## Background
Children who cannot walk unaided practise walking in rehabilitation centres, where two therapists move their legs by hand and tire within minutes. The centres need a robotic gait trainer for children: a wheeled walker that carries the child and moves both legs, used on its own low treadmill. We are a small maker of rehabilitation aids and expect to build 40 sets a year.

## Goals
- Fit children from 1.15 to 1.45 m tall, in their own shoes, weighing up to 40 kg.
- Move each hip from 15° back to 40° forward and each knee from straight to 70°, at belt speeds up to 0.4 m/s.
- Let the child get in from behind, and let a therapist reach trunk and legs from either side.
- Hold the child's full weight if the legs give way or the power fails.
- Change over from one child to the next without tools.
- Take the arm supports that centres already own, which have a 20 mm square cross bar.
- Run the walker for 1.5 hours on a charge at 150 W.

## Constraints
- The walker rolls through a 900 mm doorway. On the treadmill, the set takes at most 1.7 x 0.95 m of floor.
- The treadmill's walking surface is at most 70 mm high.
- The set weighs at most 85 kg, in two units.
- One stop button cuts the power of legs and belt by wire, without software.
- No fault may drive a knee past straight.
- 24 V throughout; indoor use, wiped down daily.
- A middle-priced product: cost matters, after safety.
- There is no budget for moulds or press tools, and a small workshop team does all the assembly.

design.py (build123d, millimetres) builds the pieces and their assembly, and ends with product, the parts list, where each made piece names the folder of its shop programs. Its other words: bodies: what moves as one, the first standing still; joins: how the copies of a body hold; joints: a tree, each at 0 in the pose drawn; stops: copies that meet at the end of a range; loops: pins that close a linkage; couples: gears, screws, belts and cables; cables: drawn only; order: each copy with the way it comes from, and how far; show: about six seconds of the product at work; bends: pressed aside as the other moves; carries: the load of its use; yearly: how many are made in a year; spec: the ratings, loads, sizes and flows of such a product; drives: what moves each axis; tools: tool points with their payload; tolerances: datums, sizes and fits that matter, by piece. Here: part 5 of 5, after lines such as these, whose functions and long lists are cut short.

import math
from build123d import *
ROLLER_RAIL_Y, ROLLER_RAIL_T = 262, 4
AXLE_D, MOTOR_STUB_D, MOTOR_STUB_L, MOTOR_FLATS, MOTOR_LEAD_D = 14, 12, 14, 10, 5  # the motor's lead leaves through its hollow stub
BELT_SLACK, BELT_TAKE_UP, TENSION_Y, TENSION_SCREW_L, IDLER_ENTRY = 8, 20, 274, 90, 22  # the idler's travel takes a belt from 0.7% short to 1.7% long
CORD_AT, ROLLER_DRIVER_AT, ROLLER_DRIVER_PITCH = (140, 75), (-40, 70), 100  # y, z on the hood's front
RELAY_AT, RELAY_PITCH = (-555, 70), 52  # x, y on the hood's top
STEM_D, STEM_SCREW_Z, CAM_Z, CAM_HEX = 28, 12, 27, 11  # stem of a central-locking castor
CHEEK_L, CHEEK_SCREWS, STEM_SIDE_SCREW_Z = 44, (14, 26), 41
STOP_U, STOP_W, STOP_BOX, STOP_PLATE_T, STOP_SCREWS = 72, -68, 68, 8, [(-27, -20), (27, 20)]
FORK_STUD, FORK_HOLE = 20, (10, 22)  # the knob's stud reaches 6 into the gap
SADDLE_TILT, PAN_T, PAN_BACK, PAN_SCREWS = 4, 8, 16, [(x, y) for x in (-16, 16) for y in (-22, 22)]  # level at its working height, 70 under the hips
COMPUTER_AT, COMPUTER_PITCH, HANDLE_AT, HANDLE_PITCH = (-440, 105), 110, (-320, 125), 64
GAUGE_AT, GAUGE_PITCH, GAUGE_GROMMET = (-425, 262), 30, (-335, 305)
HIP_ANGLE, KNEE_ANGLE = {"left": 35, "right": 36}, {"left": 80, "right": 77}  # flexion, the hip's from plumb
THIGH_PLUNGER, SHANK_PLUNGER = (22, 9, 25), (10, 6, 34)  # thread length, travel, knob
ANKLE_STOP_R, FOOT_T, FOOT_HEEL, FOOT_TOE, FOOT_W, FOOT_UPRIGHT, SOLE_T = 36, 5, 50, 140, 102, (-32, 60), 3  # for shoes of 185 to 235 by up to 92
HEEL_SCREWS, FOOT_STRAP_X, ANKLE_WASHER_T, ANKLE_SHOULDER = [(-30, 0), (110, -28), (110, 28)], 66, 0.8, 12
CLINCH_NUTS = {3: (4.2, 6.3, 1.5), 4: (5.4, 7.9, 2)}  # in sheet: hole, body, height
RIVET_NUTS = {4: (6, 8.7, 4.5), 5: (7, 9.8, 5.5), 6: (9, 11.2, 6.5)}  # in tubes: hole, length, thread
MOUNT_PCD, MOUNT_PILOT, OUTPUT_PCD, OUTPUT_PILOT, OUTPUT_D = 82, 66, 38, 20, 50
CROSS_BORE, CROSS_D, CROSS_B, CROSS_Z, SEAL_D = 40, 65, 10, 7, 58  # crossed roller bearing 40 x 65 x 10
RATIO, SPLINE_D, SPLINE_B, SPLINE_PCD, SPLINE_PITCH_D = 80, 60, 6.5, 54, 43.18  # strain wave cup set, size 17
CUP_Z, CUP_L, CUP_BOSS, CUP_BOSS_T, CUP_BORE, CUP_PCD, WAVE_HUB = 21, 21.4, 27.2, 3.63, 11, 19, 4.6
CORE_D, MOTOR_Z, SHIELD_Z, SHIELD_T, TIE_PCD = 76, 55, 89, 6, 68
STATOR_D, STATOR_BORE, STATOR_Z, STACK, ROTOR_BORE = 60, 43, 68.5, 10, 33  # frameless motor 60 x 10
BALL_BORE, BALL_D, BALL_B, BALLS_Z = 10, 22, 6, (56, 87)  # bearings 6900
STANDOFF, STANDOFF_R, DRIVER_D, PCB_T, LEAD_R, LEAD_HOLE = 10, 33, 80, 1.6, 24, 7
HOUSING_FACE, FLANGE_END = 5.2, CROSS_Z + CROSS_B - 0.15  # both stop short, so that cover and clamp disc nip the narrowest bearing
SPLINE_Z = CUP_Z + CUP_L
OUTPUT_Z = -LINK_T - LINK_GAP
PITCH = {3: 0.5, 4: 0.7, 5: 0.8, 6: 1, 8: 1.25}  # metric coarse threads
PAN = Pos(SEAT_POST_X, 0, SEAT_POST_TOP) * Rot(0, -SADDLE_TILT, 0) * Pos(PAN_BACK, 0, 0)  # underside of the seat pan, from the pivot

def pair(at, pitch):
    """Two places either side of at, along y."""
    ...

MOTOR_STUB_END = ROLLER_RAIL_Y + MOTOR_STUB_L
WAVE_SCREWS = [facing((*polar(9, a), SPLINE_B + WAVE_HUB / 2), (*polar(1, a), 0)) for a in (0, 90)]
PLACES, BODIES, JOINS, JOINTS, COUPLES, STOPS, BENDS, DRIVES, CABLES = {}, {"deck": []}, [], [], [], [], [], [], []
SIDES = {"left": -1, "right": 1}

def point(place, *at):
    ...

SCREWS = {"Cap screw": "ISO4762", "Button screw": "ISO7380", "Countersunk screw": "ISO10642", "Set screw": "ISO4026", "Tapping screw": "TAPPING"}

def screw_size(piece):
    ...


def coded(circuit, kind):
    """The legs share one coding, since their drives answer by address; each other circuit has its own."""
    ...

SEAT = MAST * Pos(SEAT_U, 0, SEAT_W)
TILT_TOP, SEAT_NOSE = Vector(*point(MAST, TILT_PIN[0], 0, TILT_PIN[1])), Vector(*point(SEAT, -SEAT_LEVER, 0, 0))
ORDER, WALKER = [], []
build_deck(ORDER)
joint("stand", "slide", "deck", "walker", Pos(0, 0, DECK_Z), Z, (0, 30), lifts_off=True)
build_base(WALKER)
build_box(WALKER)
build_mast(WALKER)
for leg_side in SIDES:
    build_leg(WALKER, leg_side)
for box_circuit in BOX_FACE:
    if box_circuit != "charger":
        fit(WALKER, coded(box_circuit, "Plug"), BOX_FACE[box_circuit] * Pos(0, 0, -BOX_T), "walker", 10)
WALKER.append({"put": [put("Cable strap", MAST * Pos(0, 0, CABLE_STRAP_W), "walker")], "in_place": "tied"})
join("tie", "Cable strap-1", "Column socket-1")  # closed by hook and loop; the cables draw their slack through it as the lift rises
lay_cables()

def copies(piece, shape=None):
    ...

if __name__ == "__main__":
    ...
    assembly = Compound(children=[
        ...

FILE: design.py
        *copies("Button screw M3x8"),  # Button screw M3x8
        *copies("Button screw M4x6"),  # Button screw M4x6
        *copies("Button screw M4x8"),  # Button screw M4x8
        *copies("Button screw M4x12"),  # Button screw M4x12
        *copies("Button screw M4x14"),  # Button screw M4x14
        *copies("Button screw M5x12"),  # Button screw M5x12
        *copies("Button screw M5x16"),  # Button screw M5x16
        *copies("Button screw M5x25"),  # Button screw M5x25
        *copies("Button screw M5x30"),  # Button screw M5x30
        *copies("Button screw M5x35"),  # Button screw M5x35
        *copies("Button screw M6x12"),  # Button screw M6x12
        *copies("Button screw M6x16"),  # Button screw M6x16
        *copies("Button screw M6x20"),  # Button screw M6x20
        *copies("Button screw M6x25"),  # Button screw M6x25
        *copies("Button screw M6x30"),  # Button screw M6x30
        *copies("Button screw M6x45"),  # Button screw M6x45
        *copies("Button screw M6x60"),  # Button screw M6x60
        *copies("Cap screw M3x12"),  # Cap screw M3x12
        *copies("Cap screw M3x16"),  # Cap screw M3x16
        *copies("Cap screw M4x50"),  # Cap screw M4x50
        *copies("Cap screw M6x20"),  # Cap screw M6x20
        *copies("Countersunk screw M3x10"),  # Countersunk screw M3x10
        *copies("Countersunk screw M4x8"),  # Countersunk screw M4x8
        *copies("Countersunk screw M4x12"),  # Countersunk screw M4x12
        *copies("Countersunk screw M4x20"),  # Countersunk screw M4x20
        *copies("Countersunk screw M5x20"),  # Countersunk screw M5x20
        *copies("Countersunk screw M5x25"),  # Countersunk screw M5x25
        *copies("Countersunk screw M5x30"),  # Countersunk screw M5x30
        *copies("Countersunk screw M6x40"),  # Countersunk screw M6x40
        *copies("Set screw M3x5"),  # Set screw M3x5
        *copies("Tapping screw 3.5x16"),  # Tapping screw 3.5x16
    ])


def made(material, finish, *pieces):
    return {piece: {"folder": piece.lower().replace(" ", "_"), "material": material, "finish": finish} for piece in pieces}


def bought(name, material, finish, grams, *threads):
    return {"bought": name, "material": material, "finish": finish, "grams": grams, **({"threads": list(threads)} if threads else {})}


def thread(d, start, end, male=False, pitch=None):
    return {"male": male, "d": d, "pitch": pitch or PITCH[d], "from": list(start), "to": list(end)}


def underneath(places, d, depth):
    return [thread(d, (*p, 0), (*p, depth)) for p in places]


def round_seat(d, z, size, position=0.025):
    """A round face of a turned piece."""
    return {"at": [d / 2, 0, z], "size": size, "position": position, "ra": 0.8}


def shoulder(d, z):
    return {"at": [d / 2, 0, z], "place": 0.025}


def drawing(datums, *features):
    return {"general": "ISO 2768-mK", "datums": [list(p) for p in datums], "features": list(features)}


def stride(k):
    angles = {}
    for side, ahead in (("left", 0), ("right", len(GAIT) // 2)):
        hip, knee, ankle = GAIT[(k + ahead) % len(GAIT)]
        angles |= {f"{side} hip": hip - HIP_ANGLE[side], f"{side} knee": knee - KNEE_ANGLE[side], f"{side} ankle": ankle}
    return angles


GAIT = [(20, 5, 0), (10, 16, 6), (0, 8, 8), (-8, 12, 18), (12, 64, 0), (36, 54, 0)]  # flexion of hip, knee and ankle; the belt turns the ankle, which lies on its stop in swing
MOTOR = "frameless torque motor 60 x 10, bore 33, 0.5 N m, 24 V winding, 3000 rpm, Hall sensors"
REDUCER = "strain wave reducer, cup component set 17, 80 to 1, 22 N m, cup with three dowel holes"
CROSS_BEARING = "crossed roller bearing 40 x 65 x 10, split outer ring, 10.6 kN"
LIFT_ACTUATOR = "electric linear actuator 24 V, 1500 N, 6 mm/s, stroke 280, 465 closed, self-locking, with end switches and potentiometer"
SEAT_ACTUATOR = "electric linear actuator 24 V, 1500 N, 6 mm/s, stroke 42 between its end stops, 205 closed, self-locking, with end switches and potentiometer"
MOTOR_ROLLER = "motor roller 50 x 512, 24 V 60 W, 3 N m, with planetary gear and encoder, stubs M12x1.25 with 10 flats, lead through the shaft"
IDLER_ROLLER = "treadmill idler roller 50 x 512 on ball bearings, axle 14 cross-tapped M6"
CASTOR = "central-locking swivel castor 125 x 32, stem 28, hexagon 11, brake cam with detents, 100 kg"
STOP_STATION = "emergency stop station 68 x 68, 40 mm latching head, 2 NC"
LONG_PLUNGER, SHORT_PLUNGER = (f"index plunger M12x1.5 x {length}, pin 6, travel {travel}, knob {knob}, no rest position" for length, travel, knob in (THIGH_PLUNGER, SHANK_PLUNGER))
CODINGS = {"leg": "L-coded, 5 x 16 A", "stop": "A-coded, 4 x 4 A", "gauge": "B-coded, 4 x 4 A", "charger": "T-coded, 4 x 12 A", "belt stop": "D-coded, 4 x 4 A"}

product = {
    "name": "Pediatric robotic gait trainer",
    "yearly": 40,
    "pieces": {
        **made("mild steel S235", "black paint", "Deck wall", "Far deck wall", "Roller rail", "Deck tube", "Deck hood", "Brake pedal", "Pedal cheek"),
        **made("plywood", "walnut", "Deck board", "Ramp packer"),
        **made("phenolic laminate", "light grey plastic", "Deck facing"),
        **made("aluminium 5052-H32", "black paint", "Ramp", "Tray", "Box cover", "Footplate left", "Footplate right", "Thigh cuff", "Shank cuff", "Pad shell"),
        **made("aluminium 6061-T6", "#1b2f6e paint", "Lower rail", "Bow tube left", "Bow tube right", "Column socket", "Bow doubler", "Tray arm", "Actuator lug", "Head plate", "Eye boss",
               "Cross tube", "Upper rail", "Stop plate"),
        **made("PA12", "black plastic", "Rail shoe", "Head cover left", "Head cover right", "Head cap", "Tee cover", "Hip shell", "Knee shell", "End cap", "Hub cap", "Heel cup"),
        **made("aluminium 6061-T6", "black paint", "Post arm", "Seat hanger", "Seat lever", "Seat post", "Seat pan"),
        **made("aluminium 6061-T6", "black anodised", "Castor socket", "Column", "Hip plate", "Thigh bar", "Knee packer", "Knee plate", "Shank link",
               "Hip backer", "Cuff block", "Thigh sleeve", "Shank sleeve", "Rail clamp", "Width slide", "Belt anchor"),
        **made("stainless steel 303", "stainless steel", "Pedal shaft", "Seat axle", "Rotor shaft", "Encoder rod"),
        **made("acetal (POM)", "black plastic", "Column guide", "Column slider"),
        **made("stainless steel 304", "stainless steel", "Guide plate", "Cup washer", "Trunk plate", "Strap fitting", "Belt fitting"),
        **made("aluminium 6061-T6", "aluminium", "Post", "Post fork", "Bearing cover", "Gear housing", "Motor housing", "End shield", "Grip post", "Stop block"),
        **made("PA12", "dark grey plastic", "Pivot cover"),
        **made("aluminium 5052-H32", "aluminium", "Battery strap"),
        **made("foam", "black foam", "Battery pad", "Thigh cuff liner", "Shank cuff liner", "Pad liner", "Chest pad", "Pelvic pad", "Lever pad"),
        **made("FR4", "green", "Controller board", "Driver board"),
        **made("PVC", "light grey plastic", "Cable sleeve"),
        **made("aluminium 7075-T6", "aluminium", "Output flange", "Clamp disc"),
        **made("aluminium 7075-T6", "black anodised", "Shank bar"),
        **made("brass C360", "brass", "Magnet cup"),
        **made("acrylic", "#8cffc0 plastic", "Light ring"),
        **made("fabric", "black fabric", "Thigh strap", "Cuff strap", "Foot strap", "Body strap", "Buckle strap", "Lap strap", "Chest buckle strap", "Chest tail strap", "Pelvic belt", "Pelvic tail"),
        **made("rubber", "black rubber", "Sole", "Stop buffer"),
        **made("rubber", "red plastic", "Knee buffer"),  # red, so that it isn't mistaken for the harder ones
        **made("PET", "clear", "Hub cover"),
        "Motor roller axle": bought(MOTOR_ROLLER, "steel", "zinc steel", 900, *(thread(MOTOR_STUB_D, (0, 0, s * ROLLER_RAIL_Y), (0, 0, s * MOTOR_STUB_END), True, 1.25) for s in (-1, 1))),
        "Motor roller tube": bought(MOTOR_ROLLER, "steel", "zinc steel", 1500),
        "Idler roller axle": bought(IDLER_ROLLER, "steel", "zinc steel", 640, *(thread(6, (AXLE_D / 2, 0, s * TENSION_Y), (-AXLE_D / 2, 0, s * TENSION_Y)) for s in (-1, 1))),
        "Idler roller tube": bought(IDLER_ROLLER, "steel", "zinc steel", 1000),
        "Running belt": bought("treadmill running belt 500 x 2, 2337 long, polyester back, plastic spiral lace", "rubber", "black rubber", 2400),
        "Roller driver": bought("motor roller driver 24 V 5 A with fuse and radio link", "aluminium", "aluminium", 220, *underneath(pair((0, 0), ROLLER_DRIVER_PITCH), 4, 8)),
        "Belt relay": bought("two-channel safety relay in a case, two 24 V coils 1 W, force-guided contacts in series, 8 A DC", "pa6", "black plastic", 110, *underneath(pair((0, 0), RELAY_PITCH), 4, 8)),
        "Deck foot": bought("rubber foot 26 x 21 with M6x12 stud", "rubber", "black rubber", 20, thread(6, (0, 0, 0), (0, 0, -12), True)),
        "Castor stem": bought(CASTOR, "zinc steel", "black paint", 230, thread(6, (STEM_D / 2, 0, STEM_SCREW_Z), (0, 0, STEM_SCREW_Z)),
                              *(thread(4, (0, s * STEM_D / 2, STEM_SIDE_SCREW_Z), (0, s * (STEM_D / 2 - 10), STEM_SIDE_SCREW_Z)) for s in (-1, 1))),
        "Castor cam": bought(CASTOR, "zinc", "zinc steel", 25),
        "Castor fork": bought(CASTOR, "PA6-GF30", "black plastic", 290),
        "Castor wheel": bought(CASTOR, "polyurethane on nylon", "black plastic", 300),
        "Lift actuator case": bought(LIFT_ACTUATOR, "aluminium", "aluminium", 1000),
        "Lift actuator rod": bought(LIFT_ACTUATOR, "stainless steel", "chrome", 400),
        "Seat actuator case": bought(SEAT_ACTUATOR, "aluminium", "aluminium", 720),
        "Seat actuator rod": bought(SEAT_ACTUATOR, "stainless steel", "chrome", 200),
        "Column sleeve": bought("spacer sleeve 6.4 x 10 x 40", "zinc steel", "zinc steel", 15),
        "Shim ring": bought("shim ring DIN 988 12 x 18 x 1", "steel", "bright steel", 1.1),
        "Rod bush": bought("plain bush 3 x 4.5 x 3, plastic", "filled pa6", "dark grey plastic", 0.04),
        "Seat bush": bought("flanged plain bush 12 x 14 x 9, flange 20, plastic", "filled pa6", "dark grey plastic", 0.8),
        "Ankle bush": bought("flanged plain bush 8 x 10 x 10, flange 15, plastic", "filled pa6", "dark grey plastic", 0.6),
        "Saddle": bought("padded child's saddle 166 x 90, four M5 inserts", "foam on nylon, vinyl cover", "black plastic", 220, *underneath(PAN_SCREWS, 5, 10)),
        "Stop box base": bought(STOP_STATION, "abs", "black plastic", 70, *underneath(STOP_SCREWS, 4, 8), thread(20, (-STOP_BOX / 2, 0, 12), (10 - STOP_BOX / 2, 0, 12), pitch=1.5)),
        "Stop box lid": bought(STOP_STATION, "abs", "yellow plastic", 55),
        "Emergency stop head": bought(STOP_STATION, "pa6", "red plastic", 14),
        "Gland M20": bought("brass cable gland M20, for 6 to 12 mm", "brass", "nickel", 35, thread(20, (0, 0, 0), (0, 0, -8), True, 1.5)),
        "Gland M12": bought("cable gland M12, for 3 to 7 mm", "pa6", "black plastic", 4, thread(12, (0, 0, 0), (0, 0, -8), True, 1.5)),
        "Gland nut": bought("gland lock nut M12x1.5", "pa6", "black plastic", 1, thread(12, (0, 0, 0), (0, 0, 5), pitch=1.5)),
        "Gland boot": bought("bend protection boot for a cable gland M20", "rubber", "black rubber", 12),
        "Grommet": bought("rubber grommet 6 x 10 for a 2 mm wall", "rubber", "black rubber", 0.6),
        **{coded(circuit, "Socket"): bought(f"M12 panel socket, {coding}", "brass", "nickel", 12, thread(12, (0, 0, 0), (0, 0, 13), True, 1)) for circuit, coding in CODINGS.items()},
        "Socket nut": bought("panel nut M12x1", "brass", "nickel", 2, thread(12, (0, 0, 0), (0, 0, 3), pitch=1)),
        **{coded(circuit, "Plug"): bought(f"M12 cable plug, {coding}", "tpu and brass", "black plastic", 18, thread(12, (0, 0, 6), (0, 0, 13), pitch=1))
           for circuit, coding in CODINGS.items() if circuit != "charger"},
        "Main switch": bought("battery isolator switch 48 V DC 50 A, 22 mm", "pa6", "black plastic", 70, thread(22, (0, 0, 0), (0, 0, -34), True, 1)),
        "Main switch nut": bought("panel nut M22x1", "brass", "nickel", 7, thread(22, (0, 0, 0), (0, 0, 4), pitch=1)),
        "Battery": bought("lithium battery 24 V 12 Ah with protection board and thermistor", "abs", "blue plastic", 2100),
        "Contactor": bought("contactor 24 V coil 3 W, 50 A DC", "pa6", "black plastic", 130),
        "Fuse holder": bought("fuse holder with 30 A blade fuse", "pa6", "black plastic", 35),
        "Gait computer": bought("fanless gait computer 24 V 8 W with CAN and radio", "aluminium", "dark grey paint", 320),
        "Battery gauge": bought("battery gauge 24 V, surface mounting", "abs", "black plastic", 45, *underneath(pair((0, 0), GAUGE_PITCH), 4, 7)),
        "Cover handle": bought("bow handle 8 x 64, M4", "aluminium", "black paint", 16, *underneath([(s * HANDLE_PITCH / 2, 0) for s in (-1, 1)], 4, 9)),
        "Sleeve clip": bought("nylon P-clip 22", "pa6", "light grey plastic", 3),
        "Lead clip": bought("nylon P-clip 5", "pa6", "black plastic", 1),
        "Cable strap": bought("hook-and-loop cable strap 10 x 400", "fabric", "black fabric", 4),
        "Rail plug": bought("ribbed tube end plug for tube 35 x 4", "polyethylene", "light grey plastic", 6),
        "Output bearing outer ring": bought(CROSS_BEARING, "bearing steel", "ground steel", 93),
        "Output bearing inner ring": bought(CROSS_BEARING, "bearing steel", "ground steel", 67),
        "Output seal": bought("shaft seal 50 x 58 x 4, NBR", "rubber NBR", "black rubber", 5),
        "Circular spline": bought(REDUCER, "cast iron", "grey steel", 75),
        "Flexspline": bought(REDUCER, "alloy steel", "bright steel", 30),
        "Wave generator": bought(REDUCER, "bearing steel", "bright steel", 45, *(thread(3, point(p, 0, 0, 0.4), point(p, 0, 0, -5)) for p in WAVE_SCREWS)),
        "Motor stator": bought(MOTOR, "laminated silicon steel and copper", "copper", 135),
        "Motor rotor": bought(MOTOR, "steel ring with neodymium magnets", "nickel", 55),
        "Rotor bearing outer ring": {"bought": "BEARING 6900"},
        "Rotor bearing inner ring": {"bought": "BEARING 6900"},
        "Preload washer": bought("wave washer 16 x 21.5 for bearings, 1.5 free", "spring steel", "blackened steel", 0.3),
        "Encoder magnet": bought("disc magnet 6 x 2.5, N42SH, diametrically magnetised", "neodymium", "nickel", 0.5),
        "Standoff": bought("hexagon standoff M3 x 10, male and female", "brass", "nickel", 2, thread(3, (0, 0, 0), (0, 0, -5), True), thread(3, (0, 0, STANDOFF), (0, 0, STANDOFF - 7))),
        "Cup dowel": bought("hardened dowel pin 3 m6 x 16, steel, ISO 8734", "steel", "ground steel", 0.9),
        "Spring pin": bought("slotted spring pin ISO 8752 6 x 35", "spring steel", "zinc steel", 4.8),
        "Clinch stud": {"bought": "STUD M6x20"},
        "Stop pin": {"bought": "ISO2338 6x18"},
        "Thigh plunger body": bought(LONG_PLUNGER, "zinc steel", "zinc steel", 18, thread(12, (0, 0, 0), (0, 0, -THIGH_PLUNGER[0]), True, 1.5)),
        "Thigh plunger pin": bought(LONG_PLUNGER, "steel pin with a pa6 knob", "red plastic", 17),
        "Shank plunger body": bought(SHORT_PLUNGER, "zinc steel", "blackened steel", 12, thread(12, (0, 0, -1), (0, 0, -SHANK_PLUNGER[0]), True, 1.5)),
        "Shank plunger pin": bought(SHORT_PLUNGER, "steel pin with a pa6 knob", "black plastic", 19),
        "Ankle screw": bought("shoulder screw ISO 7379 8 x 12, M6", "alloy steel", "blackened steel", 12, thread(6, (0, 0, -ANKLE_SHOULDER), (0, 0, -ANKLE_SHOULDER - 11), True)),
        "Ankle wave washer": bought("wave washer 8.4 x 15, 2 free", "spring steel", "blackened steel", 0.7),
        "Ankle washer": bought("thrust washer 8.2 x 22 x 0.8, plastic", "filled pa6", "dark grey plastic", 0.4),
        "Ankle nut": bought("low lock nut DIN 985 M6", "zinc steel", "zinc steel", 2.4, thread(6, (0, 0, 0), (0, 0, 6))),
        "Hook tab": bought("sew-on hook tape 25 x 60", "fabric", "black fabric", 0.6),
        "Buckle": bought("metal cam buckle for 38 mm webbing, 4 kN", "zinc", "black paint", 70),
        "Fork knob": bought("star knob 25, M5x20 stud, DIN 6336", "pa6 on a steel stud", "black plastic", 10, thread(5, (0, 0, 0), (0, 0, -FORK_STUD), True)),
        "Star knob": bought("star knob 25, M5x10 stud, DIN 6336", "pa6 on a steel stud", "black plastic", 9, thread(5, (0, 0, 0), (0, 0, -10), True)),
        "Wing screw": bought("wing screw M6x20", "pa6 on a steel stud", "black plastic", 10, thread(6, (0, 0, 0), (0, 0, -20), True)),
        "Tension screw": bought("socket cap screw M6x90, fully threaded, 8.8", "zinc steel", "zinc steel", 19, thread(6, (0, 0, 0), (0, 0, -TENSION_SCREW_L), True)),
        "Clamp lever": bought("adjustable clamping lever 48, M6x25", "zinc on a steel stud", "dark grey paint", 38, thread(6, (0, 0, 0), (0, 0, -25), True)),
        "Insert M3": {"bought": "INSERT M3x4"},
        "Insert M4": {"bought": "INSERT M4x4"},
        **{f"Clinch nut M{m}": {"bought": f"CLINCH M{m}"} for m in CLINCH_NUTS},
        **{f"Rivet nut M{m}": bought(f"blind rivet nut M{m}, small countersunk head, sheet 0.5-3, steel", "zinc steel", "zinc steel", grams, thread(m, (0, 0, thread_l - length), (0, 0, -length)))
           for (m, (_, length, thread_l)), grams in zip(RIVET_NUTS.items(), (1.1, 1.6, 3.3))},
        "Lead bush": bought("nylon cable bush 7 x 5 x 6", "pa6", "white plastic", 0.2),
        "Lock nut": {"bought": "ISO7040 M6"},
        "Lock nut M4": {"bought": "ISO10511 M4"},
        "Axle nut": {"bought": "ISO4035 M12x1.25"},
        "Washer M4": bought("large washer ISO 7093 M4", "zinc steel", "zinc steel", 0.8),
        "Washer M6": bought("large washer ISO 7093 M6", "zinc steel", "zinc steel", 2.8),
        **{piece: {"bought": screw_size(piece), "finish": "zinc steel"} for piece in PLACES if piece.rsplit(" ", 1)[0] in SCREWS},
    },
    "tolerances": {  # the bearings' seats and shoulders, and every pilot between the output bearing and the wave generator
        "Rotor shaft": drawing([(6, 0, BALLS_Z[0] + BALL_B), (BALL_BORE / 2, 0, BALLS_Z[0] + 3)], *(round_seat(BALL_BORE, z + 3, [-0.004, 0.007]) for z in BALLS_Z),
                               round_seat(8, SPLINE_Z + 3, [-0.003, 0.008]), round_seat(ROTOR_BORE, STATOR_Z, "h7", 0.03), shoulder(12, BALLS_Z[1])),
        "Motor housing": drawing([(CORE_D / 2 - 1, 0, MOTOR_Z), (SPLINE_D / 2, 0, MOTOR_Z - 1)], round_seat(SPLINE_D, MOTOR_Z - 1, [-0.01, 0.01]), round_seat(BALL_D, BALLS_Z[0] + 3, "H7"),
                                 round_seat(STATOR_D, STATOR_Z + 5, [-0.005, 0.025]), shoulder(21.5, BALLS_Z[0]), shoulder(CORE_D - 2, SHIELD_Z)),
        "End shield": drawing([(CORE_D / 2 - 1, 0, SHIELD_Z), (STATOR_D / 2, 0, SHIELD_Z - 1)], round_seat(STATOR_D, SHIELD_Z - 1, [-0.005, 0.015]), round_seat(BALL_D, BALLS_Z[1] + 3, "H7"),
                              shoulder(21, BALLS_Z[1] + BALL_B + 0.5)),
        "Gear housing": drawing([(CROSS_D / 2 - 1, 0, CROSS_Z + CROSS_B), (CROSS_D / 2, 0, CROSS_Z + 5)], round_seat(CROSS_D, CROSS_Z + 5, "H7"), round_seat(SPLINE_D, SPLINE_Z + 3, [-0.02, 0]),
                                shoulder(70, HOUSING_FACE), shoulder(48, SPLINE_Z), shoulder(CORE_D - 2, MOTOR_Z)),
        "Bearing cover": drawing([(CROSS_D / 2 - 2, 0, CROSS_Z), (CROSS_D / 2, 0, CROSS_Z - 1)], round_seat(CROSS_D, CROSS_Z - 1, "js8", 0.03), round_seat(SEAL_D, 2, "H8", 0.05), shoulder(70, 5)),
        "Output flange": drawing([(CROSS_BORE / 2 + 2, 0, CROSS_Z), (CROSS_BORE / 2, 0, CROSS_Z + 5)], round_seat(CROSS_BORE, CROSS_Z + 5, "h7"), round_seat(CUP_BORE, CUP_Z + 2, [-0.008, 0.01]),
                                 round_seat(OUTPUT_PILOT, OUTPUT_Z - 3, "js8", 0.05), round_seat(OUTPUT_D, 2, "h9", 0.05), shoulder(32, FLANGE_END)),
        "Clamp disc": drawing([(20, 0, CROSS_Z + CROSS_B), (CUP_BORE / 2, 0, CUP_Z - 2)], round_seat(CUP_BORE, CUP_Z - 2, "H8", 0.03), shoulder(25, CUP_Z)),
        "together": [["Output flange", "Clamp disc"], ["Hip plate", "Stop block"], ["Knee plate", "Stop block"]],  # their dowel holes are reamed through both
    },
    "bodies": BODIES,
    "joins": JOINS,
    "joints": JOINTS,
    "stops": STOPS,
    "bends": BENDS,
    "loops": [{"between": ["seat rod", "seat"], "at": list(SEAT_NOSE), "axis": [0, 1, 0]}],
    "couples": COUPLES,
    "drives": DRIVES,
    "tools": [{"on": "Saddle-1", "at": point(SEAT * PAN, -13, 0, PAN_T + 34), "payload_kg": 40},
              *({"on": f"Footplate {side}-1", "at": point(PLACES[f"Footplate {side}"][0], 45, 0, FOOT_T), "payload_kg": 2} for side in SIDES)],
    # Logic rail, 24 V 3 A: battery, 30 A fuse, main switch, controller board; from it the gait computer, the gauge and 3.3 V for the board itself.
    # Motor rail, 24 V 30 A: main switch, two contactors in series, controller board (XT60).
    # Stop circuit, 24 V, 1 A fuse: each contactor's coil runs through its own contact of the stop button, its own two cores of the stop cable and its own transistor.
    # One contact breaks plus and the other minus, so a short between any two cores blows the fuse or leaves one channel working. The controller reads both, and won't restart if they differ.
    # The first contactor closes on no load. The drives' 2400 uF then charge through 10 ohms (3 A at most, 0.12 s), and the second closes on the last 2 V, about 25 A.
    # Before each start the controller reads the link between the contactors and the rail behind them, which shows a welded contact in either.
    # Each leg, 12 A rated and 24 A for a second: a 15 A fuse and an XT30 (15 A, 30 A peak) on the controller, the leg cable (2 x 1.5 mm2 and CAN) to the hip's driver board, the jumper on to the knee's.
    # Each driver board: three phases (6 A rated, 12 A peak) on an MR30 (15 A), Hall sensors, the output encoder under it and the ring's LEDs. No brakes.
    # Lift and seat actuators (1.5 A each, with potentiometers): H-bridges with current limits on the controller board, one cable each.
    # Charger socket, 29.4 V 2 A: through the board's fuse and diode and the main switch, which must be on, to the battery. The contactors stay open meanwhile.
    # Treadmill, 24 V 5 A: white lead from an outside supply, both contacts of the belt relay, roller driver, motor roller. The radio only sets its speed.
    # Each coil of the belt relay lies beside one contactor's, by the black four-core lead from the box: the stop button, the main switch or a pulled lead takes the treadmill's power away by wire.
    "cables": CABLES,
    "order": ORDER,
    "show": [{"move": {"lift": 130, "seat tilt": -30}, "seconds": 1},
             {"move": {**stride(-1), "lift": -18, "seat tilt": 0}, "seconds": 1.2}, {"light": True, "seconds": 0.2},
             *({"move": {**stride(k), "treadmill": 260 * (k + 1)}, "seconds": 0.5} for k in range(9))],
    "carries": [{"on": ["Saddle-1"], "newtons": 400}],
    "spec": {"grams": 66000,  # an estimate: 36 kg of walker and 30 kg of treadmill
             "volts": 24, "watts": 150, "run_hours": 1.5},
}
